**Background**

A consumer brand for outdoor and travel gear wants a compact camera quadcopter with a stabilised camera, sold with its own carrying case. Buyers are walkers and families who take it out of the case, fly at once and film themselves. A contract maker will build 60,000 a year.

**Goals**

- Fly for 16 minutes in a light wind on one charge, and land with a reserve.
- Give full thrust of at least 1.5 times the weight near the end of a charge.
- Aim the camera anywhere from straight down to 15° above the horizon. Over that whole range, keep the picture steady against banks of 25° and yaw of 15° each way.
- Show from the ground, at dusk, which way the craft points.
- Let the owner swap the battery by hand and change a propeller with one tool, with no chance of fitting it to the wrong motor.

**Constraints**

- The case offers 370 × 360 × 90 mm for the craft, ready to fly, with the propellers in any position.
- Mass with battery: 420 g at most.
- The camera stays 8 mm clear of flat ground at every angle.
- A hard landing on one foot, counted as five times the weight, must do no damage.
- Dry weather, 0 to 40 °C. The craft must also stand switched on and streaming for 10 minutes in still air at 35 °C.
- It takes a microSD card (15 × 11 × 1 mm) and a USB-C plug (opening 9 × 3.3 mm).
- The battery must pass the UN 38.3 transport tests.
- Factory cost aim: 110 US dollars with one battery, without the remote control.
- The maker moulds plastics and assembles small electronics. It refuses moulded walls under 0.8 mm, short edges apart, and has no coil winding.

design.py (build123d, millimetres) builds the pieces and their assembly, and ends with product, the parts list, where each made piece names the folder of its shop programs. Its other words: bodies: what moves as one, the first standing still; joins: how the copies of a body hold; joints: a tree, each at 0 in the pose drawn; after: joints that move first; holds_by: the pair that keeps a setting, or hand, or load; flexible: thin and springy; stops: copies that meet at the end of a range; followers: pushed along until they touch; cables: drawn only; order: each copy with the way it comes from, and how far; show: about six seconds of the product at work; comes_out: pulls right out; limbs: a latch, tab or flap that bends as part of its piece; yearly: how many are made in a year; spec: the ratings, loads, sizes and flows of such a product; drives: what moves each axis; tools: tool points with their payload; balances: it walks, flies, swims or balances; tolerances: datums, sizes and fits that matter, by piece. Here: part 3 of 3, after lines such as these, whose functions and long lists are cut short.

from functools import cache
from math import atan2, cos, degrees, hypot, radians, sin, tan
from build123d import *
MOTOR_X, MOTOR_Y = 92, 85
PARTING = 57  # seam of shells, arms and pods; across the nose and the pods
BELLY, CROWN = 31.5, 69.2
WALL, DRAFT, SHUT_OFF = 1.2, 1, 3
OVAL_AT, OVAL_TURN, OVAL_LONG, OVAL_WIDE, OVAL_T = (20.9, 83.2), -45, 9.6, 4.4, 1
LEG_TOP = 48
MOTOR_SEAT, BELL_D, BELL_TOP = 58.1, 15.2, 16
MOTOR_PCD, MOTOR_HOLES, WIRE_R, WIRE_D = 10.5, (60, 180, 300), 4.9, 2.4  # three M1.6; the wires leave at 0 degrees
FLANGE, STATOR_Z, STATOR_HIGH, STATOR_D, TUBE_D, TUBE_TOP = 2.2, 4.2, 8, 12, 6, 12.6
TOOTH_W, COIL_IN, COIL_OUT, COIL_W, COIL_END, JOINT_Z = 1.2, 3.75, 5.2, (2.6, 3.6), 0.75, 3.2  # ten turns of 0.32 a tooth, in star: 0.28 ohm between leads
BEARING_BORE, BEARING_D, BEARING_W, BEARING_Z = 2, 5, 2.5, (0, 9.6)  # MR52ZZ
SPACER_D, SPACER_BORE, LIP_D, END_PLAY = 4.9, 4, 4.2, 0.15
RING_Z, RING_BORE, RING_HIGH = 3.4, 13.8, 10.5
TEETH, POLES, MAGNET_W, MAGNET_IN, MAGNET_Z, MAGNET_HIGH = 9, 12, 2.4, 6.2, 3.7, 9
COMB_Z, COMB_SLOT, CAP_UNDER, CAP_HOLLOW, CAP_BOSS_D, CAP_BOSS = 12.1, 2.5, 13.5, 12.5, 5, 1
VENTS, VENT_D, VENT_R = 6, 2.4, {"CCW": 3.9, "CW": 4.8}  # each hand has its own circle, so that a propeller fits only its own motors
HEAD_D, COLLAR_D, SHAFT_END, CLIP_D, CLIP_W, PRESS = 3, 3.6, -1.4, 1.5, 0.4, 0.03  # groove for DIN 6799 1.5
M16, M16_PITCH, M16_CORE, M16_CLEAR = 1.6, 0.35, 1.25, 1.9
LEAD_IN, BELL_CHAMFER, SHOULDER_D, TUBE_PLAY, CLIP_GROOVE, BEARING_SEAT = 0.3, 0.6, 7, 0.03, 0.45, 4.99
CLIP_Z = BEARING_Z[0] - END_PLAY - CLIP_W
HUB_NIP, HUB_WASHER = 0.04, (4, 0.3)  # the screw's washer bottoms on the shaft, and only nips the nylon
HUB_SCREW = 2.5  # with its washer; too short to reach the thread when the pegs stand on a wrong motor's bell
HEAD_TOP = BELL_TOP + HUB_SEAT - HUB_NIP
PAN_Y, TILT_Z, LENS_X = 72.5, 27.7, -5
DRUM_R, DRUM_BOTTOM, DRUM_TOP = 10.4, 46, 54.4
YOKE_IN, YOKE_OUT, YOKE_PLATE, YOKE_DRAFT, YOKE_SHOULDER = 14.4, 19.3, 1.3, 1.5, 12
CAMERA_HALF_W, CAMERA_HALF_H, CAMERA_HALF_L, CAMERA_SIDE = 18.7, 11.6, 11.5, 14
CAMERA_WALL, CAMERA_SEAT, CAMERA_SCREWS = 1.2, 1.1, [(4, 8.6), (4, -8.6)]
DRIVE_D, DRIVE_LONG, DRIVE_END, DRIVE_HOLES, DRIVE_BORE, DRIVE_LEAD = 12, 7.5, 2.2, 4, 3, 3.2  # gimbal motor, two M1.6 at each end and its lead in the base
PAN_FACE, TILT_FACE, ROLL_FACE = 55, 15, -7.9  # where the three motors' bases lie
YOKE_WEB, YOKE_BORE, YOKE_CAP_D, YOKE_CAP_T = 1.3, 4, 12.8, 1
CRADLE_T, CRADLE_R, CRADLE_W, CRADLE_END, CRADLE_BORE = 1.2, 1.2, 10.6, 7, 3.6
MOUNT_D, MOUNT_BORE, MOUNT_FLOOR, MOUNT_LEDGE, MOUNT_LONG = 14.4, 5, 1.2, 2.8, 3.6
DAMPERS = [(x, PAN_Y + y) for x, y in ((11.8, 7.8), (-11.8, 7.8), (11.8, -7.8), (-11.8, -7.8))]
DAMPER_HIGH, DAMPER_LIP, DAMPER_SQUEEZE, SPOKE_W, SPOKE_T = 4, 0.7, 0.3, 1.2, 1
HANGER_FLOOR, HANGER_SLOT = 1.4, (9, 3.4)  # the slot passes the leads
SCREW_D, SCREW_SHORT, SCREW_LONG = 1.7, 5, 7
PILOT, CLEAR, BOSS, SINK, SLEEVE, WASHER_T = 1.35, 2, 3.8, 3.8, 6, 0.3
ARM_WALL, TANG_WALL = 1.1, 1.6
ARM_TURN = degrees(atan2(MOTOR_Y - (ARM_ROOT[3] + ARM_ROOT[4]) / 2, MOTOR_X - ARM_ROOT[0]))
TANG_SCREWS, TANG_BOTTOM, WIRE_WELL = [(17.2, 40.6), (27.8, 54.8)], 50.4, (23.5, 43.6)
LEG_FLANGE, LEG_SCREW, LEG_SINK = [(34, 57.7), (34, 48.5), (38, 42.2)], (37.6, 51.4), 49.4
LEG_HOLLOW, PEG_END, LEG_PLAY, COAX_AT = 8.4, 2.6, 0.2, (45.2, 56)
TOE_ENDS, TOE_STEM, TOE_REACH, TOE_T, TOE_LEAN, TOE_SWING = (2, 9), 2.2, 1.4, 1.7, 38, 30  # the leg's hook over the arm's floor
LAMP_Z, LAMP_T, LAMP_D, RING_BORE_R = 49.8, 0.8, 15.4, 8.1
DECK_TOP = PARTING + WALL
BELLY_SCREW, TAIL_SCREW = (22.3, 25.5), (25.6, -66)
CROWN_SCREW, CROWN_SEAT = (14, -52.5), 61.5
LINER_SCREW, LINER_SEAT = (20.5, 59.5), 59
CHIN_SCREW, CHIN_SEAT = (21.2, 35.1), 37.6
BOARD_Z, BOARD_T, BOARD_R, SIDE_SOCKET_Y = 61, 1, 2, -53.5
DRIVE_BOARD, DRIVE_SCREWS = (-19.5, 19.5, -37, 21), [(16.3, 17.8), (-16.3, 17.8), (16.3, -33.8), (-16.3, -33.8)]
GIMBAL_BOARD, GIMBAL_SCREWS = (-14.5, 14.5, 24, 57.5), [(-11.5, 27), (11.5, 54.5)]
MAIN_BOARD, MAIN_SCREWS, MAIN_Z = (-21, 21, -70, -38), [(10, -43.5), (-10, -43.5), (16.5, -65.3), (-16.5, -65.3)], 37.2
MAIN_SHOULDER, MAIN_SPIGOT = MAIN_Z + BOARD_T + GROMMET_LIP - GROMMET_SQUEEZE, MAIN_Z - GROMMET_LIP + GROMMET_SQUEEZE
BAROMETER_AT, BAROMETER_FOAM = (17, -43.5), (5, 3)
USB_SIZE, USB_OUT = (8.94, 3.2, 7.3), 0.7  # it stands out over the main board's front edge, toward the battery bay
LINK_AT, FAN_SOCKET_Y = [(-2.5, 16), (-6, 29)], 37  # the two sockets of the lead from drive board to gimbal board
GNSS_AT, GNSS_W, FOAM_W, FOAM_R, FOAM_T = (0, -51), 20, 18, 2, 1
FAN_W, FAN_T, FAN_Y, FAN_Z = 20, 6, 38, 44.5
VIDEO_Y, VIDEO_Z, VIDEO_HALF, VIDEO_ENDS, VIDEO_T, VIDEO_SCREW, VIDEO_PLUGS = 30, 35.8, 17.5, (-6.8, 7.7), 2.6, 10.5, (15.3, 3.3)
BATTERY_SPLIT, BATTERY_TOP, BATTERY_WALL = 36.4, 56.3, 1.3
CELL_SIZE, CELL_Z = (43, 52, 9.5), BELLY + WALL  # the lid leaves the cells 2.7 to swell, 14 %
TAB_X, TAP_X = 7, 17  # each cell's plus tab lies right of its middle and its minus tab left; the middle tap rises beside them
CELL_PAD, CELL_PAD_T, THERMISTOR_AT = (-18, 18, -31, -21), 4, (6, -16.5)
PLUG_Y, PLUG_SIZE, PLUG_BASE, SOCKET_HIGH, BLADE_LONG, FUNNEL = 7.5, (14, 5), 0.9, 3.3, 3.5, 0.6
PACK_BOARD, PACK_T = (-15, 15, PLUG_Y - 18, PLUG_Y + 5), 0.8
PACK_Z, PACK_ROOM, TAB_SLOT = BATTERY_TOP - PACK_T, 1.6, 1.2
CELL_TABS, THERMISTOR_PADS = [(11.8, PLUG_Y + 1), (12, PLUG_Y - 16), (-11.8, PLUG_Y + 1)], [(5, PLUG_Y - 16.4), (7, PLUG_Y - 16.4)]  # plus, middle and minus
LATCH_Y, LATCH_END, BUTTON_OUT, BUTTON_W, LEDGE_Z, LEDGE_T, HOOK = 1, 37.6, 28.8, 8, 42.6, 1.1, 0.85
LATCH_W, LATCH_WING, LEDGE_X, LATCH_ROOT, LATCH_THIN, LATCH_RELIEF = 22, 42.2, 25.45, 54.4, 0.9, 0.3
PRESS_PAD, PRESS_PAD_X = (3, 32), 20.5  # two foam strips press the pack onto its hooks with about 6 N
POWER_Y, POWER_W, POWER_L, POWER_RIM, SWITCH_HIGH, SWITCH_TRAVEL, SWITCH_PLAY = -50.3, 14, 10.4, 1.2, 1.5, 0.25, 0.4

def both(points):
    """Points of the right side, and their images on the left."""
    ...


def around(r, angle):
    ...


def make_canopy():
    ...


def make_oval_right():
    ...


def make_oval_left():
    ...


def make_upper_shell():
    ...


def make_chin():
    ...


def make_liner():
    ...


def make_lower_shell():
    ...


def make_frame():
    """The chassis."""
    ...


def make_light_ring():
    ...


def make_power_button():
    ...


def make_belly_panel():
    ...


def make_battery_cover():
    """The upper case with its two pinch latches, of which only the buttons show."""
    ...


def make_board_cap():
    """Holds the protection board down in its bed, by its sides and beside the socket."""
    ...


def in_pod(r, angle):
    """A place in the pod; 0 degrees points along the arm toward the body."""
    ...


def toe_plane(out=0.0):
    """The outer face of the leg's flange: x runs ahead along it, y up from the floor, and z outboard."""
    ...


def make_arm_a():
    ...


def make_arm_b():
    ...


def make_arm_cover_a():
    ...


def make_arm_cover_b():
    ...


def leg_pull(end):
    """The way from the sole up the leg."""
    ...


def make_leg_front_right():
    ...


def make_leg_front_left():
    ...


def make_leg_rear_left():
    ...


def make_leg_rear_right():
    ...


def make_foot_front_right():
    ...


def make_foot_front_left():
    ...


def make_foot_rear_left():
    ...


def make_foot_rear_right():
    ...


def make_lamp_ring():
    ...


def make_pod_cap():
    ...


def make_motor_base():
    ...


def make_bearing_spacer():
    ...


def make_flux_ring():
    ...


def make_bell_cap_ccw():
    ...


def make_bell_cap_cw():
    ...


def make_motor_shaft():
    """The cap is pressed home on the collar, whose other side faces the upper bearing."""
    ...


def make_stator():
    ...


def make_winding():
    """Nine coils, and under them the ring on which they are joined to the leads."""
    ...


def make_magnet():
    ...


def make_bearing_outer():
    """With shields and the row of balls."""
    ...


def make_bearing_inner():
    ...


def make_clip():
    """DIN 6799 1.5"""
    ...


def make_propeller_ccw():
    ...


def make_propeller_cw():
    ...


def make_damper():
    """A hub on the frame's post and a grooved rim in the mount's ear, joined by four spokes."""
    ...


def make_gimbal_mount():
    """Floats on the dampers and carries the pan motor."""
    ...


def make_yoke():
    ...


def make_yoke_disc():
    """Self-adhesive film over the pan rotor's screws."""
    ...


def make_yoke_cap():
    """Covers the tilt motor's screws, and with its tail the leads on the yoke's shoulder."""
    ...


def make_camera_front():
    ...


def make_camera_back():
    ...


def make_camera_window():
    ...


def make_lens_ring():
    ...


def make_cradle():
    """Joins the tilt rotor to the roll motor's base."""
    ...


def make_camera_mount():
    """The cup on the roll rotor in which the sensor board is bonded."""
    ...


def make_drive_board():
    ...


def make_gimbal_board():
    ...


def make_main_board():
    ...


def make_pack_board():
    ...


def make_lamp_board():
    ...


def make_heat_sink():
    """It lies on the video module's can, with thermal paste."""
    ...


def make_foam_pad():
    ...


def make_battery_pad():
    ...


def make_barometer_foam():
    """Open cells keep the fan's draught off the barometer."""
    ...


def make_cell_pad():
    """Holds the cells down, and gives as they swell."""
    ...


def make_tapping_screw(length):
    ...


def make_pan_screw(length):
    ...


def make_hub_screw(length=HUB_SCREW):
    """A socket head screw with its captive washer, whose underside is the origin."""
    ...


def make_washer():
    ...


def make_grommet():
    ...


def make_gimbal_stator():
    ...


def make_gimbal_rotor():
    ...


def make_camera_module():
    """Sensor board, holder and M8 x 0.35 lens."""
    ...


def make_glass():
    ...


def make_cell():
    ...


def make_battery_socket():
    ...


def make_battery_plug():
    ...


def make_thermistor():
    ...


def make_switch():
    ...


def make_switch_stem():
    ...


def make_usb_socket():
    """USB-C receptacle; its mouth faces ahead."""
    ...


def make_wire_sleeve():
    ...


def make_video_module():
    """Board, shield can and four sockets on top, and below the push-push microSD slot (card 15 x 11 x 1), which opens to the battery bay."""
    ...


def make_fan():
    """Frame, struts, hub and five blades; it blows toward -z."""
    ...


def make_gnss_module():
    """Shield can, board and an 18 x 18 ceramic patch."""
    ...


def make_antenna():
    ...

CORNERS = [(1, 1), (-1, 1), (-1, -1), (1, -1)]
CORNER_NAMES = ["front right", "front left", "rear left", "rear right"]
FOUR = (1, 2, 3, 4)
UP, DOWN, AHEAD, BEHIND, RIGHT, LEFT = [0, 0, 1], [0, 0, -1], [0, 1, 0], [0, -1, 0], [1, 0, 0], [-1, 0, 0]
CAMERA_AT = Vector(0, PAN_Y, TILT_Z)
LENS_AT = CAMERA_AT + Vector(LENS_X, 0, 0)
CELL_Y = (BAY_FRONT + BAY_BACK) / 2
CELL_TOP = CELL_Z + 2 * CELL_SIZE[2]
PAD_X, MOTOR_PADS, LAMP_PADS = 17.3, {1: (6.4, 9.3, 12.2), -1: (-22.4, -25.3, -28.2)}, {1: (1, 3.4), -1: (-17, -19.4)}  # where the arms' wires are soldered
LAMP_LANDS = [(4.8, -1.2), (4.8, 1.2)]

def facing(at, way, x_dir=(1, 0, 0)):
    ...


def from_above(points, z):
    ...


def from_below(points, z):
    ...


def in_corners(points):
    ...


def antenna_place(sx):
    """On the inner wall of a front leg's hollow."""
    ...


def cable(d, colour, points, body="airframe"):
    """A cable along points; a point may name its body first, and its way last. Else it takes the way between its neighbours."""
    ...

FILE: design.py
def arm_wires(sx, sy):
    """Three phases and two lamp wires, from a pod through arm, tang and deck to the drive board."""
    def onward(lane, z, pad_y):
        x, y = WIRE_WELL
        run = [(*in_pod(hypot(13, lane), -degrees(atan2(lane, 13))), z), (56, 61.6 + lane, z - 0.4), (40, 45.8 + lane, z - 1), (28.5, y + lane, z - 1.3), (x + z - 55.5, y + lane, 57.5), (x - 2 + lane * 0.7, y - 3.4, 116.8 - z)]
        run += [(17.2 + lane * 1.2, 28, 115.6 - z), (21.3 + lane, 19, 116 - z)] if sy > 0 else []
        return run + [(22.4 + lane * 0.6, abs(pad_y) + 4, 117.6 - z), (20, abs(pad_y) + 0.5, 63), (PAD_X, abs(pad_y), 62.5)]

    wires = []
    for k, colour in enumerate(("black", "white", "grey")):
        u, v = around(0.6, 120 * k - 120)
        hole = in_pod(hypot(WIRE_R + u, v), -degrees(atan2(v, WIRE_R + u)))
        bend = [(*in_pod(hypot(r, k - 1), -degrees(atan2(k - 1, r))), z) for r, z in ((WIRE_R + u + 1.1, 55.6), (9.4, 55))]
        wires.append((0.9, colour, [(*hole, MOTOR_SEAT + JOINT_Z), (*hole, MOTOR_SEAT + 1), (*hole, MOTOR_SEAT - 0.2), *bend, *onward(k - 1, 55.9, MOTOR_PADS[sy][k])]))
    for k, colour in enumerate(("red", "black")):
        (u, v), lane = LAMP_LANDS[k], sx * sy * (0.5 - k)  # the arms are handed, the lamp boards are not
        land = in_pod(hypot(u, v), sx * sy * degrees(atan2(v, u)))
        wires.append((0.6, colour, [(*land, LAMP_Z + LAMP_T), (*land, 51.8), (*in_pod(hypot(8.2, lane), -degrees(atan2(lane, 8.2))), 53.9), *onward(lane, 54.7, LAMP_PADS[sy][k])]))
    return [cable(d, colour, [(sx * x, sy * y, z) for x, y, z in points]) for d, colour, points in wires]


def from_video(end):
    """From a rear (-1) or front (1) socket at the right end of the video module, up to the deck."""
    x, y = VIDEO_PLUGS[0], VIDEO_Y + end * VIDEO_PLUGS[1]
    return [(x, y, VIDEO_Z + 2), (x, y, 48), (x, y, 56)]


def antenna_lead(sx):
    """From the video module over the deck and down a front leg."""
    x, y = WIRE_WELL
    points = [*from_video(-1), (16, 29.5, 58.9), (18.2, 34, 59), (20.4, 39, 59.4), (x - 1.6, y, 57), (x + 2, y + 2.2, 53), (32, 47.6, 52.6), (41.5, 48.6, 54.2), (*COAX_AT, 52.4), (46, 57.6, 48.5), (47.7, 61.5, 41.5)]
    return cable(0.8, "black", [(sx * u, v, w) for u, v, w in points])


def cell_tab(level, pole):
    """Where the plus (1) or minus (-1) tab leaves the front end of the lower (0) or upper (1) cell."""
    return pole * TAB_X, CELL_Y + CELL_SIZE[1] / 2, CELL_Z + (level + 0.5) * CELL_SIZE[2]


def series_link():
    """The lower cell's plus tab and the upper cell's minus tab, folded across the front end and welded together."""
    (x0, end, z0), (x1, _, z1) = plus, minus = cell_tab(0, 1), cell_tab(1, -1)
    return cable(0.3, "white", [plus, *((x0 + (x1 - x0) * share, end + 0.3, z0 + (z1 - z0) * share) for share in (0.1, 0.5, 0.9)), minus], "battery")


def cell_lead(colour, tab, x, pad):
    """From a cell's tab up the front end at x, along the top and through a slot of the lid to a pad of the protection board."""
    (start, end, z), (u, v) = tab, CELL_TABS[pad]
    return cable(0.3, colour, [tab, ((start + x) / 2, end + 0.3, z + 1), (x, end + 0.3, z + 2.8), ("battery", (x, end + 0.3, CELL_TOP - 0.3), UP), (x, end - 1, CELL_TOP + 0.6),
                               ("battery", (x, end - 3, CELL_TOP + 0.6), BEHIND), *onto_pack_board(u, v)], "battery")


def onto_pack_board(x, y):
    """Up through the lid's nearer slot, and over the board's edge to a pad."""
    side = 1 if y > PLUG_Y else -1
    edge = PACK_BOARD[3 if side > 0 else 2] + side * TAB_SLOT / 2
    return [("battery", (x, edge + 1.4, CELL_TOP + 0.6), BEHIND), (x, edge, CELL_TOP + 2), (x, edge, BATTERY_TOP - 0.4), (x, edge - side * 1.1, BATTERY_TOP + 0.6), (x, y, BATTERY_TOP + 0.15)]


def gimbal_way(x, y, lane):
    """From the gimbal board's socket down the hollow pan shaft at (x, y), flat over the yoke in its lane, and in through the hollow tilt shaft."""
    over_yoke = [(1.5 + x, 47.1), (4.5, 46.8), (9.6, 46.8), (13.4, 45.6), (16.7, 42.6), (17.4, 38), (17.4, 31)]
    return [(4 * lane, GIMBAL_BOARD[3] - 1, 62.9), (2 * lane, PAN_Y - 10, 62.8), (x, PAN_Y + y - 2, 61), (x, PAN_Y + y, 57), (x, PAN_Y + y, 52), (x, PAN_Y + y, 49.6),
            *(("yoke", (u, PAN_Y + (lane if k else (lane + y) / 2), z)) for k, (u, z) in enumerate(over_yoke)), ("yoke", (TILT_FACE - 0.4, PAN_Y + y, TILT_Z - x), LEFT), ("housing", (7.4, PAN_Y + y, TILT_Z - x), LEFT)]


def roll_lead():
    """From the tilt shaft over the roll motor, and down the cradle's notch to the motor's base."""
    base = LENS_AT + (0, ROLL_FACE, 0)
    over = [(9.2, 6.2, 1.4), (7.2, 3.6, 4.4), (4.8, 1.4, 7), (1.7, -0.2, 7.7)]
    down = [((0, -0.75, CRADLE_W / 2), DOWN), ((0, -0.75, DRIVE_LEAD + 0.8), DOWN), ((0, 0, DRIVE_LEAD), AHEAD)]
    return [*(("housing", tuple(base + point)) for point in over), *(("housing", tuple(base + point), way) for point, way in down)]


def roll_loop(side):
    """From the tilt shaft half way round the lens, over (1) or under (-1) it, to the sensor board; it winds and unwinds as the camera rolls."""
    def spot(body, r, angle, y):
        x, z = around(r, angle)
        return body, (LENS_X + x, PAN_Y + y, TILT_Z + side * z), (-z, 0, side * x)
    return [("housing", (4.1, PAN_Y + 2, TILT_Z + side * 0.6)), spot("housing", 8.4, 28, 6.4), spot("camera", 7.6, 148, 6.4), ("camera", (LENS_X - 5.6, PAN_Y + 3.5, TILT_Z + side * 0.6))]


if __name__ == "__main__":
    half_turn = Rot(0, 0, 180)
    bells = [Pos(sx * MOTOR_X, sy * MOTOR_Y, MOTOR_SEAT) for sx, sy in CORNERS]
    pods = [Pos(sx * MOTOR_X, sy * MOTOR_Y) * Rot(0, 0, turn) for (sx, sy), turn in zip(CORNERS, (180 + ARM_TURN, -ARM_TURN, ARM_TURN, 180 - ARM_TURN))]
    motors = [place * Pos(0, 0, MOTOR_SEAT) for place in pods]
    pan = facing((0, PAN_Y, PAN_FACE), (0, 0, -1), (0, 1, 0))
    tilt = facing(CAMERA_AT + (TILT_FACE, 0, 0), (-1, 0, 0), (0, 1, 0))
    roll = facing(LENS_AT + (0, ROLL_FACE, 0), (0, 1, 0))
    front = facing(LENS_AT + (0, CAMERA_HALF_L, 0), (0, 1, 0))
    camera = Pos(CAMERA_AT)
    into_base = lambda motor, grip: [motor * place for place in from_below(both([(DRIVE_HOLES, 0)]), -grip)]
    into_rotor = lambda motor, grip: [motor * place for place in from_above(both([(DRIVE_HOLES, 0)]), DRIVE_LONG + grip)]
    short, long, m16x3, m16x4, m16x5 = make_tapping_screw(SCREW_SHORT), make_tapping_screw(SCREW_LONG), make_pan_screw(3), make_pan_screw(4), make_pan_screw(5)
    arm_b, cover_b, ring, cap, lamp, damper, washer = make_arm_b(), make_arm_cover_b(), make_lamp_ring(), make_pod_cap(), make_lamp_board(), make_damper(), make_washer()
    base, spacer, stator, winding, outer, inner = make_motor_base(), make_bearing_spacer(), make_stator(), make_winding(), make_bearing_outer(), make_bearing_inner()
    shaft, flux, magnet, clip, bolt, grommet, pressing = make_motor_shaft(), make_flux_ring(), make_magnet(), make_clip(), make_hub_screw(), make_grommet(), make_battery_pad()
    bell_ccw, bell_cw, ccw, cw = make_bell_cap_ccw(), make_bell_cap_cw(), make_propeller_ccw(), make_propeller_cw()
    fixed, turning, cell, antenna, sleeve = make_gimbal_stator(), make_gimbal_rotor(), make_cell(), make_antenna(), make_wire_sleeve()

    assembly = Compound(children=[
        Pos() * make_frame(),  # Frame-1
        Pos() * make_canopy(),  # Canopy-1
        Pos() * make_oval_right(),  # Oval right-1
        Pos() * make_oval_left(),  # Oval left-1
        Pos() * make_upper_shell(),  # Upper shell-1
        Pos() * make_lower_shell(),  # Lower shell-1
        Pos() * make_chin(),  # Chin-1
        Pos() * make_liner(),  # Recess liner-1
        Pos() * make_light_ring(),  # Light ring-1
        Pos() * make_power_button(),  # Power button-1
        *[place * make_arm_a() for place in (Pos(), half_turn)],  # Arm A
        *[place * arm_b for place in (Pos(), half_turn)],  # Arm B
        *[place * make_arm_cover_a() for place in (Pos(), half_turn)],  # Arm cover A
        *[place * cover_b for place in (Pos(), half_turn)],  # Arm cover B
        Pos() * make_leg_front_right(),  # Leg front right-1
        Pos() * make_leg_front_left(),  # Leg front left-1
        half_turn * make_leg_rear_left(),  # Leg rear left-1
        half_turn * make_leg_rear_right(),  # Leg rear right-1
        Pos() * make_foot_front_right(),  # Foot front right-1
        Pos() * make_foot_front_left(),  # Foot front left-1
        half_turn * make_foot_rear_left(),  # Foot rear left-1
        half_turn * make_foot_rear_right(),  # Foot rear right-1
        *[antenna_place(sx) * antenna for sx in (1, -1)],  # Antenna
        *[place * ring for place in pods[:2]],  # Lamp ring green
        *[place * ring for place in pods[2:]],  # Lamp ring red
        *[place * Pos(0, 0, LAMP_Z) * lamp for place in pods[:2]],  # Lamp board green
        *[place * Pos(0, 0, LAMP_Z) * lamp for place in pods[2:]],  # Lamp board red
        *[place * cap for place in pods],  # Pod cap
        *[place * base for place in motors],  # Motor base
        *[place * Pos(WIRE_R, 0) * sleeve for place in motors],  # Wire sleeve
        *[place * stator for place in motors],  # Motor stator
        *[place * winding for place in motors],  # Motor winding
        *[place * Pos(0, 0, z) * outer for place in motors for z in BEARING_Z],  # Bearing outer ring
        *[place * Pos(0, 0, z) * inner for place in bells for z in BEARING_Z],  # Bearing inner ring
        *[place * Pos(0, 0, BEARING_Z[0] + BEARING_W) * spacer for place in motors],  # Bearing spacer
        *[place * bell_ccw for place in bells[::2]],  # Bell cap CCW
        *[place * bell_cw for place in bells[1::2]],  # Bell cap CW
        *[place * flux for place in bells],  # Flux ring
        *[place * Rot(0, 0, 360 / POLES * k) * magnet for place in bells for k in range(POLES)],  # Magnet
        *[place * shaft for place in bells],  # Motor shaft
        *[place * Pos(0, 0, CLIP_Z) * clip for place in bells],  # Shaft clip
        *[place * Pos(0, 0, BELL_TOP) * ccw for place in bells[::2]],  # Propeller CCW
        *[place * Pos(0, 0, BELL_TOP) * cw for place in bells[1::2]],  # Propeller CW
        *[place * Pos(0, 0, HEAD_TOP) * bolt for place in bells],  # Propeller screw, thread lock
        Pos(0, PAN_Y) * make_gimbal_mount(),  # Gimbal mount-1
        *[place * damper for place in from_above(DAMPERS, DECK_TOP)],  # Damper
        *[place * washer for place in from_above(DAMPERS, DECK_TOP + DAMPER_HIGH)],  # Damper washer
        *[place * fixed for place in (pan, tilt, roll)],  # Gimbal stator
        *[place * turning for place in (pan, tilt, roll)],  # Gimbal rotor
        Pos(0, PAN_Y) * make_yoke(),  # Yoke-1
        Pos(0, PAN_Y) * make_yoke_cap(),  # Yoke cap-1
        Pos(0, PAN_Y, DRUM_BOTTOM - YOKE_PLATE) * make_yoke_disc(),  # Yoke disc-1
        camera * make_cradle(),  # Cradle-1
        camera * make_camera_back(),  # Camera back-1
        camera * make_camera_front(),  # Camera front-1
        camera * make_camera_window(),  # Camera bezel-1
        front * make_lens_ring(),  # Lens ring-1
        front * make_glass(),  # Cover glass-1
        roll * Pos(0, 0, DRIVE_LONG) * make_camera_mount(),  # Camera mount-1
        roll * Pos(0, 0, DRIVE_LONG + MOUNT_LEDGE) * make_camera_module(),  # Camera module-1
        Pos(0, 0, BOARD_Z) * make_drive_board(),  # Drive board-1
        Pos(0, PLUG_Y, BOARD_Z) * make_battery_plug(),  # Battery plug-1
        Pos(0, 0, BOARD_Z) * make_gimbal_board(),  # Gimbal board-1
        Pos(0, 0, MAIN_Z) * make_main_board(),  # Main board-1
        Pos(0, POWER_Y, MAIN_Z) * make_switch(),  # Power switch-1
        Pos(0, POWER_Y, MAIN_Z) * make_switch_stem(),  # Switch stem-1
        Pos(0, MAIN_BOARD[3] + USB_OUT, MAIN_Z + BOARD_T) * make_usb_socket(),  # USB socket-1
        Pos(*BAROMETER_AT, MAIN_Z + BOARD_T) * make_barometer_foam(),  # Barometer foam-1
        *[place * grommet for place in from_above(MAIN_SCREWS, MAIN_Z)],  # Grommet
        *[place * washer for place in from_below(MAIN_SCREWS, MAIN_SPIGOT)],  # Grommet washer
        Pos(0, VIDEO_Y, VIDEO_Z + VIDEO_T) * make_heat_sink(),  # Heat sink-1
        Pos(0, VIDEO_Y, VIDEO_Z) * make_video_module(),  # Video module-1
        facing((0, FAN_Y, FAN_Z), (0, 1, 0)) * make_fan(),  # Fan-1

        *[place * pressing for place in from_below(both([(PRESS_PAD_X, LATCH_Y)]), PARTING)],  # Battery pad
        Pos(*GNSS_AT, DECK_TOP) * make_foam_pad(),  # Foam pad-1
        Pos(*GNSS_AT, DECK_TOP + FOAM_T) * make_gnss_module(),  # Satellite module-1
        Pos() * make_belly_panel(),  # Belly panel-1
        Pos() * make_battery_cover(),  # Battery cover-1
        *[Pos(0, CELL_Y, CELL_Z + k * CELL_SIZE[2]) * cell for k in range(2)],  # Cell
        Pos(0, 0, CELL_TOP) * make_cell_pad(),  # Cell pad-1
        Pos(*THERMISTOR_AT, CELL_TOP) * make_thermistor(),  # Cell thermistor-1
        Pos(0, 0, PACK_Z) * make_pack_board(),  # Protection board-1
        Pos(0, PLUG_Y, PACK_Z + PACK_T) * make_battery_socket(),  # Battery socket-1
        Pos() * make_board_cap(),  # Board cap-1
        *[place * short for place in from_above(in_corners(TANG_SCREWS), DECK_TOP)],  # Arm screw
        *[place * long for place in from_below(in_corners([LEG_SCREW]), LEG_SINK)],  # Leg screw
        *[place * long for place in from_below(in_corners([(MOTOR_X, MOTOR_Y)]), LAMP_Z - WALL)],  # Pod screw
        *[motor * place * m16x5 for motor in motors for place in from_below([around(MOTOR_PCD / 2, a) for a in MOTOR_HOLES], -2 * ARM_WALL)],  # Motor screw, thread lock
        *[place * short for place in from_above(both([LINER_SCREW]), LINER_SEAT + WALL)],  # Liner screw
        *[place * short for place in from_above(both([CHIN_SCREW]), CHIN_SEAT + WALL)],  # Chin screw
        *[place * short for place in from_above(DAMPERS, DECK_TOP + DAMPER_HIGH + WASHER_T)],  # Damper screw
        *[place * short for place in from_above(DRIVE_SCREWS + GIMBAL_SCREWS, BOARD_Z + BOARD_T)],  # Board screw
        *[place * short for place in from_below(MAIN_SCREWS, MAIN_SPIGOT - WASHER_T)],  # Grommet screw
        *[place * long for place in from_below(both([(VIDEO_SCREW, VIDEO_Y)]), VIDEO_Z)],  # Module screw
        *[place * short for place in from_above(both([OVAL_AT]), DECK_TOP + 1.1)],  # Nose screw
        *[place * short for place in from_below(both([CROWN_SCREW]), CROWN_SEAT - WALL)],  # Canopy screw
        *[place * short for place in from_below(both([TAIL_SCREW]), PARTING - WALL)],  # Tail screw
        *[place * long for place in from_below(both([BELLY_SCREW]), PARTING - WALL)],  # Belly screw
        *[place * m16x3 for place in into_base(pan, HANGER_FLOOR) + into_base(tilt, YOKE_WEB) + into_rotor(tilt, CRADLE_T) + into_rotor(roll, MOUNT_FLOOR) + into_rotor(pan, CRADLE_T)],  # Gimbal screw, locking patch
        *[place * m16x4 for place in into_base(roll, CRADLE_T + CAMERA_SEAT)],  # Cradle screw, locking patch
        *[facing(CAMERA_AT + (x, -WALL, z), (0, -1, 0)) * short for x, z in CAMERA_SCREWS],  # Camera screw
    ])


def copies(name, first, count=1):
    return [f"{name}-{k}" for k in range(first, first + count)]


def put(names, way=None, travel=20):
    step = {"put": [names] if isinstance(names, str) else names}
    return step | {"from": way, "travel": travel} if way else step


def handed(k):
    """The pieces of corner k that differ from corner to corner."""
    hand, turn, pair = "AB"[(k - 1) % 2], "CCW" if k % 2 else "CW", (k + 1) // 2
    colour, side = ("green", k) if k < 3 else ("red", k - 2)
    return {"arm": f"Arm {hand}-{pair}", "cover": f"Arm cover {hand}-{pair}", "propeller": f"Propeller {turn}-{pair}", "bell": f"Bell cap {turn}-{pair}", "ring": f"Lamp ring {colour}-{side}",
            "lamp": f"Lamp board {colour}-{side}", "leg": f"Leg {CORNER_NAMES[k - 1]}-1", "foot": f"Foot {CORNER_NAMES[k - 1]}-1"}


def magnets(k):
    return copies("Magnet", POLES * (k - 1) + 1, POLES)


def arm_steps(k):
    (sx, sy), own = CORNERS[k - 1], handed(k)
    pull = leg_pull("front" if sy > 0 else "rear")
    up_leg = [sx * pull.X, sy * pull.Y, pull.Z]
    pivot, along = toe_plane(LEG_PLAY).from_local_coords((0, LEG_TOP + 1, 0)), toe_plane().x_dir
    swing = {"turn": {"at": [sx * pivot.X, sy * pivot.Y, pivot.Z], "axis": [-sy * along.X, -sx * along.Y, 0], "angle": TOE_SWING}}
    bearing = lambda n: [f"Bearing outer ring-{n}", f"Bearing inner ring-{n}"]
    return [
        {"group": f"bell {k}", "steps": [put(own["bell"]), put(f"Motor shaft-{k}", DOWN), put(f"Flux ring-{k}", DOWN), put(magnets(k), DOWN)]},
        {"group": f"motor {k}", "steps": [put(f"Motor base-{k}"), put(bearing(2 * k), DOWN), put(f"Bearing spacer-{k}", DOWN), put(bearing(2 * k - 1), DOWN), put(f"Wire sleeve-{k}", DOWN), put([f"Motor stator-{k}", f"Motor winding-{k}"], UP),
                                          put(f"@bell {k}", UP), {"put": [f"Shaft clip-{k}"], "from": LEFT, "travel": 12}]},
        {"group": f"leg {k}", "steps": [put(own["leg"]), put(own["foot"], [-v for v in up_leg]), *([put(f"Antenna-{k}", up_leg, 50)] if sy > 0 else [])]},
        {"group": f"cover {k}", "steps": [put(own["cover"]), put(f"@motor {k}", UP)]},
        # The leg is hooked in and swung home; all leads are then laid into the open arm, and the cover shuts it.
        {"group": f"arm {k}", "steps": [put(own["arm"]), put(f"@leg {k}", DOWN) | swing, put(f"@cover {k}", UP), put(copies("Motor screw, thread lock", 3 * k - 2, 3), DOWN), put(f"Leg screw-{k}", DOWN),
                                        put(own["lamp"], DOWN), put(own["ring"], DOWN), put(f"Pod cap-{k}", DOWN), put(f"Pod screw-{k}", DOWN)]},
    ]


def made(folder, material, finish):
    return {"folder": folder, "material": material, "finish": finish}


def tapped(z0, z1):
    return [{"male": False, "d": M16, "pitch": 0.35, "from": [x, 0, z0], "to": [x, 0, z1]} for x in (DRIVE_HOLES, -DRIVE_HOLES)]


PAIR = ((-0.4, "red"), (0.4, "black"))
WHITE, DARK, GLOSS_BLACK = "#f4f4f4 plastic", "#343436 plastic", "#0c0c0c plastic"
# A rotor hovers at 8100 rpm on 2.1 A and 65 % throttle. Full throttle gives 11000 rpm and twice the weight on 7.6 V, and 12000 rpm on a full pack.
STATOR = "wound stator 1208, 9 teeth, 2150 rpm/V, 7.6 V 5.6 A, sensorless"  # 5.6 A is its peak, for a change of speed; 3.1 A gives the rated torque
SWITCH = "tactile switch 5.2 x 5.2 x 1.5, 12 V 50 mA"
BEARING = "ball bearing MR52ZZ 2 x 5 x 2.5"
GIMBAL_MOTOR = "gimbal motor 12 x 7.5, 5 V 0.4 A, hollow shaft, two bearings, Hall encoder, end stops"
SHORT_SCREW, LONG_SCREW = ({"bought": f"TAPPING {SCREW_D}x{length}", "finish": "blackened steel"} for length in (SCREW_SHORT, SCREW_LONG))
PINCH = 7.2  # degrees that a latch is pressed in to its stop: its hook is then 0.3 clear
ROTORS = [f"{name} rotor" for name in CORNER_NAMES]
spin = lambda turns: {name: 360 * turns * sx * sy for name, (sx, sy) in zip(ROTORS, CORNERS)}

product = {
    "name": "Camera quadcopter",
    "yearly": 60000,
    "balances": True,
    "pieces": {
        "Frame": made("frame", "PA6-GF30", "black plastic"),
        "Canopy": made("canopy", "PC-ABS", WHITE),
        "Oval right": made("oval_right", "PC", GLOSS_BLACK),
        "Oval left": made("oval_left", "PC", GLOSS_BLACK),
        "Upper shell": made("upper_shell", "PC-ABS", DARK),
        "Lower shell": made("lower_shell", "PC-ABS", DARK),
        "Chin": made("chin", "PC-ABS", WHITE),
        "Recess liner": made("liner", "PC-ABS", "#7a7a7a plastic"),
        "Light ring": made("light_ring", "PC", "#dcdcdc plastic"),
        "Power button": made("power_button", "PC-ABS", DARK),
        "Arm A": made("arm_a", "PA6-GF30", DARK),
        "Arm B": made("arm_b", "PA6-GF30", DARK),
        "Arm cover A": made("arm_cover_a", "PA6-GF30", DARK),
        "Arm cover B": made("arm_cover_b", "PA6-GF30", DARK),
        **{f"Leg {name}": made("leg_" + name.replace(" ", "_"), "PA6", DARK) for name in CORNER_NAMES},
        **{f"Foot {name}": made("foot_" + name.replace(" ", "_"), "TPU", "#2a2a2c plastic") for name in CORNER_NAMES},
        "Lamp ring green": made("lamp_ring", "PC", "#8cf046 plastic"),
        "Lamp ring red": made("lamp_ring", "PC", "#ff5a5a plastic"),
        "Pod cap": made("pod_cap", "PC-ABS", DARK),
        "Propeller CCW": made("propeller_ccw", "PA6-GF30", DARK),
        "Propeller CW": made("propeller_cw", "PA6-GF30", DARK),
        "Motor base": made("motor_base", "aluminium 6061-T6", "aluminium"),
        "Bell cap CCW": made("bell_cap_ccw", "aluminium 6061-T6", "aluminium"),
        "Bell cap CW": made("bell_cap_cw", "aluminium 6061-T6", "aluminium"),
        "Flux ring": made("flux_ring", "free-cutting steel 11SMnPb30", "nickel"),
        "Motor shaft": made("motor_shaft", "stainless steel 420", "stainless steel"),
        "Bearing spacer": made("bearing_spacer", "brass C360", "brass"),
        "Gimbal mount": made("gimbal_mount", "PA6-GF30", "black plastic"),
        "Damper": made("damper", "silicone", "grey rubber"),
        "Yoke": made("yoke", "aluminium A380", "#ececec paint"),
        "Yoke cap": made("yoke_cap", "PC-ABS", WHITE),
        "Yoke disc": made("yoke_disc", "PC", "#ececec plastic"),
        "Cradle": made("cradle", "aluminium 5052-H32", "aluminium"),
        "Camera back": made("camera_back", "PC-ABS", WHITE),
        "Camera front": made("camera_front", "PC-ABS", WHITE),
        "Camera bezel": made("camera_window", "PC", GLOSS_BLACK),
        "Lens ring": made("lens_ring", "aluminium 6061-T6", "aluminium"),
        "Camera mount": made("camera_mount", "aluminium 6061-T6", "aluminium"),
        "Belly panel": made("belly_panel", "PC-ABS V0", DARK),
        "Battery cover": made("battery_cover", "PC-ABS V0", DARK),
        "Board cap": made("board_cap", "PC-ABS V0", DARK),
        "Heat sink": made("heat_sink", "aluminium 6063-T6", "black anodised aluminium"),
        "Battery pad": made("battery_pad", "foam", "black foam"),
        "Barometer foam": made("barometer_foam", "foam", "black foam"),
        "Foam pad": made("foam_pad", "foam", "black foam"),
        "Cell pad": made("cell_pad", "foam", "black foam"),
        "Drive board": made("drive_board", "FR4", "green"),
        "Main board": made("main_board", "FR4", "green"),
        "Gimbal board": made("gimbal_board", "FR4", "green"),
        "Protection board": made("pack_board", "FR4", "green"),
        "Lamp board green": made("lamp_board_green", "FR4", "white"),
        "Lamp board red": made("lamp_board_red", "FR4", "white"),
        "Motor stator": {"bought": STATOR, "material": "electrical steel M270-35A", "finish": "steel", "grams": 2.9},
        "Motor winding": {"bought": STATOR, "material": "copper", "finish": "copper", "grams": 1.5},
        "Magnet": {"bought": "neodymium arc magnet N48SH 9 x 2.4 x 0.7", "material": "steel", "finish": "nickel", "grams": 0.11},
        "Bearing outer ring": {"bought": BEARING, "material": "bearing steel 100Cr6", "finish": "steel", "grams": 0.14},
        "Bearing inner ring": {"bought": BEARING, "material": "bearing steel 100Cr6", "finish": "steel", "grams": 0.06},
        "Shaft clip": {"bought": "DIN6799 1.5", "flexible": True},
        "Gimbal stator": {"bought": GIMBAL_MOTOR, "material": "aluminium", "finish": "black anodised aluminium", "grams": 2, "threads": tapped(0, DRIVE_END + 0.4)},
        "Gimbal rotor": {"bought": GIMBAL_MOTOR, "material": "aluminium", "finish": "aluminium", "grams": 1.8, "threads": tapped(DRIVE_LONG, DRIVE_LONG - DRIVE_END)},
        "Camera module": {"bought": "camera module, 1/2.4 inch sensor with gyro, f/2.4 M8 lens, 3.3 V 0.4 W", "material": "plastic", "finish": "#1a1a1a plastic", "grams": 2},
        "Cover glass": {"bought": "coated glass disc 9.6 x 0.5", "material": "glass", "finish": "clear", "grams": 0.1},
        "Cell": {"bought": "lithium polymer pouch cell 954352, 3.8 V 2.6 Ah, 10C", "material": "aluminium", "finish": "aluminium", "grams": 47},
        "Battery plug": {"bought": "four-blade battery plug, keyed, 25 A", "material": "plastic", "finish": "black plastic", "grams": 0.9},
        "Battery socket": {"bought": "four-blade battery socket, keyed, 25 A", "material": "plastic", "finish": "black plastic", "grams": 0.8},
        "Cell thermistor": {"bought": "film thermistor 10k NTC, 7 x 3.6 x 0.5, with leads", "material": "plastic", "finish": "#c8841e plastic", "grams": 0.05},
        "Fan": {"bought": "axial fan 20 x 20 x 6, 5 V 0.5 W, 0.6 l/s, 40 Pa", "material": "plastic", "finish": "black plastic", "grams": 2.2},
        "Grommet": {"bought": "silicone grommet 3.6 x 6.6 for a 5 hole in a 1 mm board, 40 Shore A", "material": "silicone", "finish": "grey rubber", "grams": 0.08},
        "Power switch": {"bought": SWITCH, "material": "plastic", "finish": "steel", "grams": 0.08},
        "Switch stem": {"bought": SWITCH, "material": "brass", "finish": "brass", "grams": 0.02},
        "USB socket": {"bought": "USB-C receptacle 8.94 x 3.2 x 7.3, 16 contacts", "material": "stainless steel 304", "finish": "stainless steel", "grams": 0.4},
        "Wire sleeve": {"bought": "silicone sleeving 2.4 x 2.1", "material": "silicone", "finish": "black rubber", "grams": 0.01},
        "Video module": {"bought": "video encoder and 2.4 / 5.8 GHz radio module with push-push microSD slot, 5 V 2 W", "material": "FR4", "finish": "steel", "grams": 6},
        "Satellite module": {"bought": "GNSS receiver module with 18 mm patch and compass, 5 V 0.2 W", "material": "ceramic", "finish": "#d8c8a8 plastic", "grams": 7},
        "Antenna": {"bought": "2.4 / 5.8 GHz strip antenna 22 x 4 with adhesive back", "material": "FR4", "finish": "black plastic", "grams": 0.3},
        **{f"{name} washer": {"bought": "ISO7089 M2"} for name in ("Damper", "Grommet")},
        "Propeller screw, thread lock": {"bought": f"socket head screw M1.6 x {HUB_SCREW} with captive washer 4 x 0.3", "material": "stainless steel 304", "finish": "stainless steel", "grams": 0.13,
                                         "threads": [{"male": True, "d": M16, "pitch": M16_PITCH, "from": [0, 0, 0], "to": [0, 0, HUB_WASHER[1] - HUB_SCREW]}]},
        "Motor screw, thread lock": {"bought": "ISO7045 M1.6x5"},
        "Gimbal screw, locking patch": {"bought": "ISO7045 M1.6x3"},
        "Cradle screw, locking patch": {"bought": "ISO7045 M1.6x4"},
        **{f"{name} screw": SHORT_SCREW for name in ("Arm", "Liner", "Chin", "Damper", "Board", "Grommet", "Nose", "Canopy", "Tail", "Camera")},
        **{f"{name} screw": LONG_SCREW for name in ("Leg", "Pod", "Belly", "Module")},
    },
    "bodies": {
        "airframe": ["Frame-1"],
        **{ROTORS[k - 1]: [handed(k)["bell"], f"Flux ring-{k}", f"Motor shaft-{k}", f"Shaft clip-{k}", *copies("Bearing inner ring", 2 * k - 1, 2), *magnets(k), handed(k)["propeller"], f"Propeller screw, thread lock-{k}"] for k in FOUR},
        "yoke": ["Yoke-1", "Yoke cap-1", "Yoke disc-1", "Gimbal rotor-1", "Gimbal stator-2", *copies("Gimbal screw, locking patch", 3, 2), *copies("Gimbal screw, locking patch", 9, 2)],
        "housing": ["Cradle-1", "Gimbal rotor-2", "Gimbal stator-3", "Camera back-1", "Camera front-1", "Camera bezel-1", "Lens ring-1", "Cover glass-1", *copies("Gimbal screw, locking patch", 5, 2), *copies("Cradle screw, locking patch", 1, 2), *copies("Camera screw", 1, 2)],
        "camera": ["Camera mount-1", "Gimbal rotor-3", "Camera module-1", *copies("Gimbal screw, locking patch", 7, 2)],
        "button": ["Power button-1"],
        "switch": ["Switch stem-1"],
        "battery": ["Belly panel-1", "Battery cover-1", "Cell-1", "Cell-2", "Cell pad-1", "Cell thermistor-1", "Protection board-1", "Battery socket-1", "Board cap-1"],
    },
    # Glue: anaerobic in the motors, solvent cement between the PC-ABS pieces, silicone on the wire sleeves and the fan, tape under ovals, cells, pads and the satellite module.
    "joins": [
        *([f"Bearing outer ring-{2 * k - n}", f"Motor base-{k}", "press"] for k in FOUR for n in (0, 1)),
        *([f"{name}-{k}", handed(k)["bell"], "press"] for k in FOUR for name in ("Motor shaft", "Flux ring")),
        *([f"{name}-{k}", f"Motor base-{k}", "glue"] for k in FOUR for name in ("Motor stator", "Wire sleeve")),
        *([magnet, f"Flux ring-{k}", "glue"] for k in FOUR for magnet in magnets(k)),
        *([f"Shaft clip-{k}", f"Motor shaft-{k}", "snap"] for k in FOUR),
        *([handed(k)["foot"], handed(k)["leg"], "glue"] for k in FOUR),
        *([f"Antenna-{k}", handed(k)["leg"], "glue"] for k in (1, 2)),
        *([f"{a}-1", f"{b}-1", "glue"] for a, b in (
            ("Oval right", "Canopy"), ("Oval left", "Canopy"), ("Recess liner", "Chin"), ("Light ring", "Lower shell"), ("Yoke disc", "Yoke"), ("Yoke cap", "Yoke"), ("Camera bezel", "Camera front"), ("Lens ring", "Camera bezel"),
            ("Cover glass", "Lens ring"), ("Camera module", "Camera mount"), ("Foam pad", "Frame"), ("Satellite module", "Foam pad"), ("Fan", "Frame"), ("Barometer foam", "Main board"), ("Cell", "Belly panel"))),
        ["Cell-2", "Cell-1", "glue"], ["Cell pad-1", "Cell-2", "glue"], ["Cell thermistor-1", "Cell-2", "glue"], *([name, "Frame-1", "glue"] for name in copies("Battery pad", 1, 2)),
        ["Battery cover-1", "Belly panel-1", "weld"], ["Board cap-1", "Battery cover-1", "weld"],  # ultrasonic; the ridges that melt are not drawn
        ["Battery plug-1", "Drive board-1", "solder"], ["Battery socket-1", "Protection board-1", "solder"], ["Power switch-1", "Main board-1", "solder"],
        ["USB socket-1", "Main board-1", "solder"],
    ],
    "joints": [
        *({"name": name, "type": "hinge", "on": "airframe", "moves": name, "at": [sx * MOTOR_X, sy * MOTOR_Y, MOTOR_SEAT + STATOR_Z], "axis": UP} for name, (sx, sy) in zip(ROTORS, CORNERS)),
        {"name": "pan", "type": "hinge", "on": "airframe", "moves": "yoke", "at": [0, PAN_Y, PAN_FACE - DRIVE_END], "axis": UP, "range": [-20, 20]},
        {"name": "tilt", "type": "hinge", "on": "yoke", "moves": "housing", "at": [TILT_FACE - DRIVE_END, PAN_Y, TILT_Z], "axis": RIGHT, "range": [-107, 32]},  # 90 down and 15 up, with 10 more for pitch and 7 for bank with yaw
        {"name": "roll", "type": "hinge", "on": "housing", "moves": "camera", "at": [LENS_X, PAN_Y + ROLL_FACE + DRIVE_END, TILT_Z], "axis": AHEAD, "range": [-30, 30]},
        {"name": "power button", "type": "slide", "on": "airframe", "moves": "button", "at": [0, POWER_Y, BELLY + WALL], "axis": UP, "range": [0, SWITCH_PLAY + SWITCH_TRAVEL], "holds_by": "hand"},  # a finger presses it, and it falls back
        {"name": "switch", "type": "slide", "on": "airframe", "moves": "switch", "at": [0, POWER_Y, MAIN_Z - 1], "axis": UP, "range": [0, SWITCH_TRAVEL]},
        {"name": "battery", "type": "slide", "on": "airframe", "moves": "battery", "at": [0, CELL_Y, LEDGE_Z], "axis": DOWN, "range": [0, 28], "comes_out": True,
         "after": {"right latch": PINCH, "left latch": PINCH}, "holds_by": ["right latch", "Lower shell-1"]},  # the left latch holds it as well
    ],
    "followers": [{"joint": "switch", "between": ["Switch stem-1", "Power button-1"], "toward": -1}],
    "limbs": [{"name": f"{name} latch", "of": "Battery cover-1", "box": [[s * 26.5 - 3.5, LATCH_Y - LATCH_W / 2 - 0.5, LATCH_END - 0.5], [s * 26.5 + 3.5, LATCH_Y + LATCH_W / 2 + 0.5, LATCH_ROOT]],
               "at": [s * 24.6, LATCH_Y, LATCH_ROOT], "axis": [0, s, 0], "range": [0, PINCH]} for name, s in (("right", 1), ("left", -1))],
    "stops": [{"joint": f"{name} latch", "at": PINCH, "between": [f"{name} latch", "Belly panel-1"]} for name in ("right", "left")],
    "drives": [
        *({"joint": ROTORS[k - 1], "by": [f"Motor stator-{k}", f"Flux ring-{k}"], "rated": 0.013, "peak": 0.024, "speed": 72000} for k in FOUR),
        *({"joint": name, "by": [f"Gimbal stator-{k}", f"Gimbal rotor-{k}"], "rated": 0.004, "peak": 0.008, "speed": 100} for k, name in enumerate(("pan", "tilt", "roll"), 1)),
    ],
    "tools": [{"on": "Camera module-1", "at": [LENS_X, PAN_Y + 4, TILT_Z], "payload_kg": 0.002}],
    # Rails. Pack: two cells, 7.6 V (8.7 V full), 6.5 A in a hover and 18 A at full throttle (21 A when full), through a protector that trips at 26 A or more, a 25 A fuse and
    #   the blade plug to the drive board. The middle tap has a 1 A fuse, and the thermistor lies on the upper cell.
    #   5 V, 2 A: converter on the drive board, switched by the power button; it feeds main board, gimbal, fan, lamps, video and satellite modules.
    #   3.3 V, 0.3 A: a regulator each on the main and gimbal boards.
    # Rotor motors: a sensorless driver each on the drive board (8 A peak), three AWG 24 wires; the main board cuts all four by one line.
    # Lamps: a switch on the drive board, two AWG 30 wires each. Fan: two wires from a socket of the gimbal board; it runs whenever the craft is on.
    # Gimbal: three bridges (1.3 A) and the inputs of the gimbal board, and a harness of AWG 36 wires with a lead to each motor and its Hall encoder and
    #   one to the camera's gyro; it is threaded bare, and its 20-way plug is pressed on last. Camera: a coaxial bundle to the video module, whose
    #   slim hinge plug passes the shafts. Antennas: a coaxial lead each.
    "cables": [
        *(wire for sx, sy in CORNERS for wire in arm_wires(sx, sy)),
        *(antenna_lead(sx) for sx in (1, -1)),
        *(cable(0.3, "white", [(x - 1.4, -36, 62.8), (x - 1.2, -38, 62.4), (x - 1, -39, 60), (x - 1, -39.2, 55), (x - 1, -41.5, 50.2), (x - 1, -47, 49.2), (x, -66, 49), (x, -72, 45), (x, -72.3, 41), (x, -69, 39)]) for x in (-4, 4)),  # drive board to main board
        *(cable(0.7, colour, [("airframe", (LINK_AT[0][0] + 2.6, LINK_AT[0][1] + 5 * u, 63.6), RIGHT), ("airframe", (7, 22.5 + 5 * u, 64.6 + u), AHEAD),
                              ("airframe", (LINK_AT[1][0] + 2.6, LINK_AT[1][1] + 5 * u, 63.6), LEFT)]) for u, colour in PAIR),  # drive board to gimbal board
        *(cable(0.7, colour, [(4 + u, -61, 61.5), (4 + u, -65, 60), (4 + u, -66, 55), (9, -61 + u, 50), (19, -56 + u, 47.5), (24.5, -54.3 + u, 44.5), (24, SIDE_SOCKET_Y + u, 40.7), (20.5, SIDE_SOCKET_Y + u, 39.8)]) for u, colour in PAIR),  # satellite module
        *(cable(0.7, colour, [*((-x, y + u, z) for x, y, z in from_video(1)), (-16 - u, 30, 59), (-18.2 - u, 24, 59), (-20.5 - u, 15, 59), (-20.5 - u, -15, 59), (-12 - u, -30, 59.2), (-8.6 - u, -36.4, 59.2), (-8.4 - u, -38.8, 56.5), (-9 - u, -38.8, 51),
                              (-14, -39.6 + u, 47.5), (-22, -47 + u, 46), (-25, -52 + u, 43.5), (-24, SIDE_SOCKET_Y + u, 40.5), (-20.5, SIDE_SOCKET_Y + u, 39.8)]) for u, colour in PAIR),  # video module
        *(cable(0.6, colour, [(u - 6, FAN_Y, 51.5), (u - 6, 35.4, 52.6), (u - 6, 34.6, 56.5), (-8.5, 34.6 + u, 59.4), (-16, FAN_SOCKET_Y + u, 60), (-18.2, FAN_SOCKET_Y + u, 61.9), (-16.4, FAN_SOCKET_Y + u, 63.6),
                              (-14, FAN_SOCKET_Y + u, 63.6)]) for u, colour in PAIR),  # fan
        cable(0.8, "grey", [(-7, GIMBAL_BOARD[3] - 1, 62.9), (-4.5, PAN_Y - 10, 62.8), (-3.4, PAN_Y - 2, 61), (-DRIVE_LEAD, PAN_Y, 57.5), (-DRIVE_LEAD, PAN_Y, PAN_FACE)]),  # pan motor
        cable(0.8, "grey", [*gimbal_way(0.4, -0.55, -1.25)[:-3], ("yoke", (TILT_FACE, PAN_Y, TILT_Z + DRIVE_LEAD), LEFT)]),  # tilt motor
        cable(0.8, "grey", [*gimbal_way(-0.5, -0.45, -0.4), *roll_lead()]),  # roll motor
        cable(0.6, "grey", [*gimbal_way(0.4, 0.55, 1.25), *roll_loop(-1)]),  # the camera's gyro
        cable(0.9, "white", [*from_video(1), (14.6, 35.6, 59.4), (12, 43, 59.2), (6, 52, 59.4), (3, 59.5, 60.6), *gimbal_way(-0.5, 0.45, 0.45)[2:], *roll_loop(1)]),  # camera bundle
        cell_lead("red", cell_tab(1, 1), CELL_TABS[0][0], 0), series_link(), cell_lead("white", cell_tab(0, 1), TAP_X, 1), cell_lead("black", cell_tab(0, -1), CELL_TABS[2][0], 2),
        *(cable(0.3, "white", [(x, THERMISTOR_AT[1] + 3.5, CELL_TOP + 0.25), *onto_pack_board(x, y)[1:]], "battery") for x, y in THERMISTOR_PADS),
    ],
    "order": [
        *(step for k in FOUR for step in arm_steps(k)),
        {"group": "camera", "steps": [put(["Gimbal stator-3", "Gimbal rotor-3"]), put("Camera mount-1", AHEAD), put(copies("Gimbal screw, locking patch", 7, 2), AHEAD), put("Camera module-1", AHEAD)]},
        {"group": "face", "steps": [put("Camera front-1"), put("Camera bezel-1", AHEAD), put("Lens ring-1", AHEAD), put("Cover glass-1", AHEAD)]},
        {"group": "yoke", "steps": [put("Yoke-1"), put(["Gimbal stator-1", "Gimbal rotor-1"], UP), put(copies("Gimbal screw, locking patch", 9, 2), DOWN), put("Yoke disc-1", DOWN)]},
        {"group": "gimbal", "steps": [put("Cradle-1"), put(["Gimbal stator-2", "Gimbal rotor-2"], RIGHT), put(copies("Gimbal screw, locking patch", 5, 2), LEFT), put("@camera", AHEAD, 30), put("Camera back-1", BEHIND),
                                      put(copies("Cradle screw, locking patch", 1, 2), BEHIND), put("@face", AHEAD), put(copies("Camera screw", 1, 2), BEHIND), put("@yoke", RIGHT, 40),
                                      put(copies("Gimbal screw, locking patch", 3, 2), RIGHT), put("Yoke cap-1", RIGHT)]},
        {"group": "mount", "steps": [put("Gimbal mount-1"), put(copies("Damper", 1, 4), UP)]},
        {"group": "nose", "steps": [put("Chin-1"), put("Recess liner-1", UP, 30)]},
        {"group": "drive board", "steps": [put("Drive board-1"), put("Battery plug-1", DOWN)]},
        {"group": "main board", "steps": [put("Main board-1"), put(["Power switch-1", "Switch stem-1"], DOWN), put("USB socket-1", UP), put("Barometer foam-1", UP), put(copies("Grommet", 1, 4), UP)]},
        {"group": "belly", "steps": [put("Lower shell-1"), put("Light ring-1", UP, 40), put("Power button-1", UP, 40)]},
        {"group": "protection", "steps": [put("Protection board-1"), put("Battery socket-1", UP)]},
        {"group": "battery", "steps": [put("Belly panel-1"), put("Cell-1", UP), put("Cell-2", UP), put(["Cell pad-1", "Cell thermistor-1"], UP), put("Battery cover-1", UP, 30), put("@protection", UP), put("Board cap-1", UP)]},
        put("Frame-1"), put(copies("Battery pad", 1, 2), DOWN, 30), put("Fan-1", DOWN, 30), put("Heat sink-1", DOWN, 30), put("Video module-1", DOWN), put(copies("Module screw", 1, 2), DOWN),
        *(put(f"@arm {k}", DOWN, 50) for k in FOUR), put(copies("Arm screw", 1, 8), UP),
        put("@nose", DOWN, 40), put(copies("Liner screw", 1, 2) + copies("Chin screw", 1, 2), UP, 40),
        put("@mount", UP, 30), put(copies("Damper washer", 1, 4), UP), put(copies("Damper screw", 1, 4), UP),
        put("@gimbal", DOWN, 60), put(copies("Gimbal screw, locking patch", 1, 2), UP),
        put("@drive board", UP), put("Gimbal board-1", UP), put(copies("Board screw", 1, 6), UP), put("Foam pad-1", UP), put("Satellite module-1", UP),
        put("Upper shell-1", UP, 30), put("Canopy-1", UP, 30), put(copies("Canopy screw", 1, 2), DOWN, 40), put(copies("Nose screw", 1, 2), UP), put(["Oval right-1", "Oval left-1"], UP),
        # The main board is plugged in on the open frame, and the lower shell carries no lead.
        put("@main board", DOWN), put(copies("Grommet washer", 1, 4), DOWN), put(copies("Grommet screw", 1, 4), DOWN),
        put("@belly", DOWN, 70), put(copies("Belly screw", 1, 2) + copies("Tail screw", 1, 2), DOWN, 40),
        put([handed(k)["propeller"] for k in FOUR], UP), put(copies("Propeller screw, thread lock", 1, 4), UP),
        put("@battery", DOWN, 40),
    ],
    "show": [
        {"light": True, "seconds": 0.4},
        {"move": spin(2) | {"tilt": -90}, "seconds": 1.5, "steady": True},
        {"move": spin(5) | {"tilt": -20, "pan": 20, "roll": 25}, "seconds": 1.4, "steady": True},
        {"move": spin(8) | {"tilt": 20, "pan": -20, "roll": -25}, "seconds": 1.4, "steady": True},
        {"move": spin(11) | {"tilt": 0, "pan": 0, "roll": 0}, "seconds": 1.4, "steady": True},
    ],
    # The motor's three press fits, as finished, and the two lengths that set its end play.
    "tolerances": {
        "Motor base": {"features": [{"at": [0, 0, BEARING_Z[0] + BEARING_W], "d": BEARING_SEAT, "size": "JS6"}]},
        **{f"Bell cap {hand}": {"features": [{"at": [0, 0, RING_Z + RING_HIGH - LEAD_IN], "d": RING_BORE + PRESS, "size": "js6"}, {"at": [0, 0, BELL_TOP], "d": HEAD_D, "size": "H7"}]} for hand in VENT_R},
        "Flux ring": {"features": [{"at": [0, 0, CAP_UNDER], "d": RING_BORE, "size": "JS6"}]},
        "Motor shaft": {"datums": [[BEARING_BORE / 2 + 0.3, 0, BEARING_Z[1] + BEARING_W], [BEARING_BORE / 2, 0, STATOR_Z]],
                        "features": [{"at": [0, 0, BELL_TOP], "d": HEAD_D + PRESS, "size": "h5"}, {"at": [0, 0, STATOR_Z], "d": BEARING_BORE, "size": "h5"}, {"at": [CLIP_D / 2 + 0.1, 0, CLIP_Z], "place": 0.05}]},
        "Bearing spacer": {"datums": [[SPACER_D / 2 - 0.2, 0, 0]], "features": [{"at": [SPACER_D / 2 - 0.2, 0, BEARING_Z[1] - BEARING_Z[0] - BEARING_W], "place": 0.04}]},
    },
    "spec": {"grams": 350, "volts": 7.6, "watts": 60, "run_hours": 0.27, "use": "outdoor", "rpm": 12000},
}
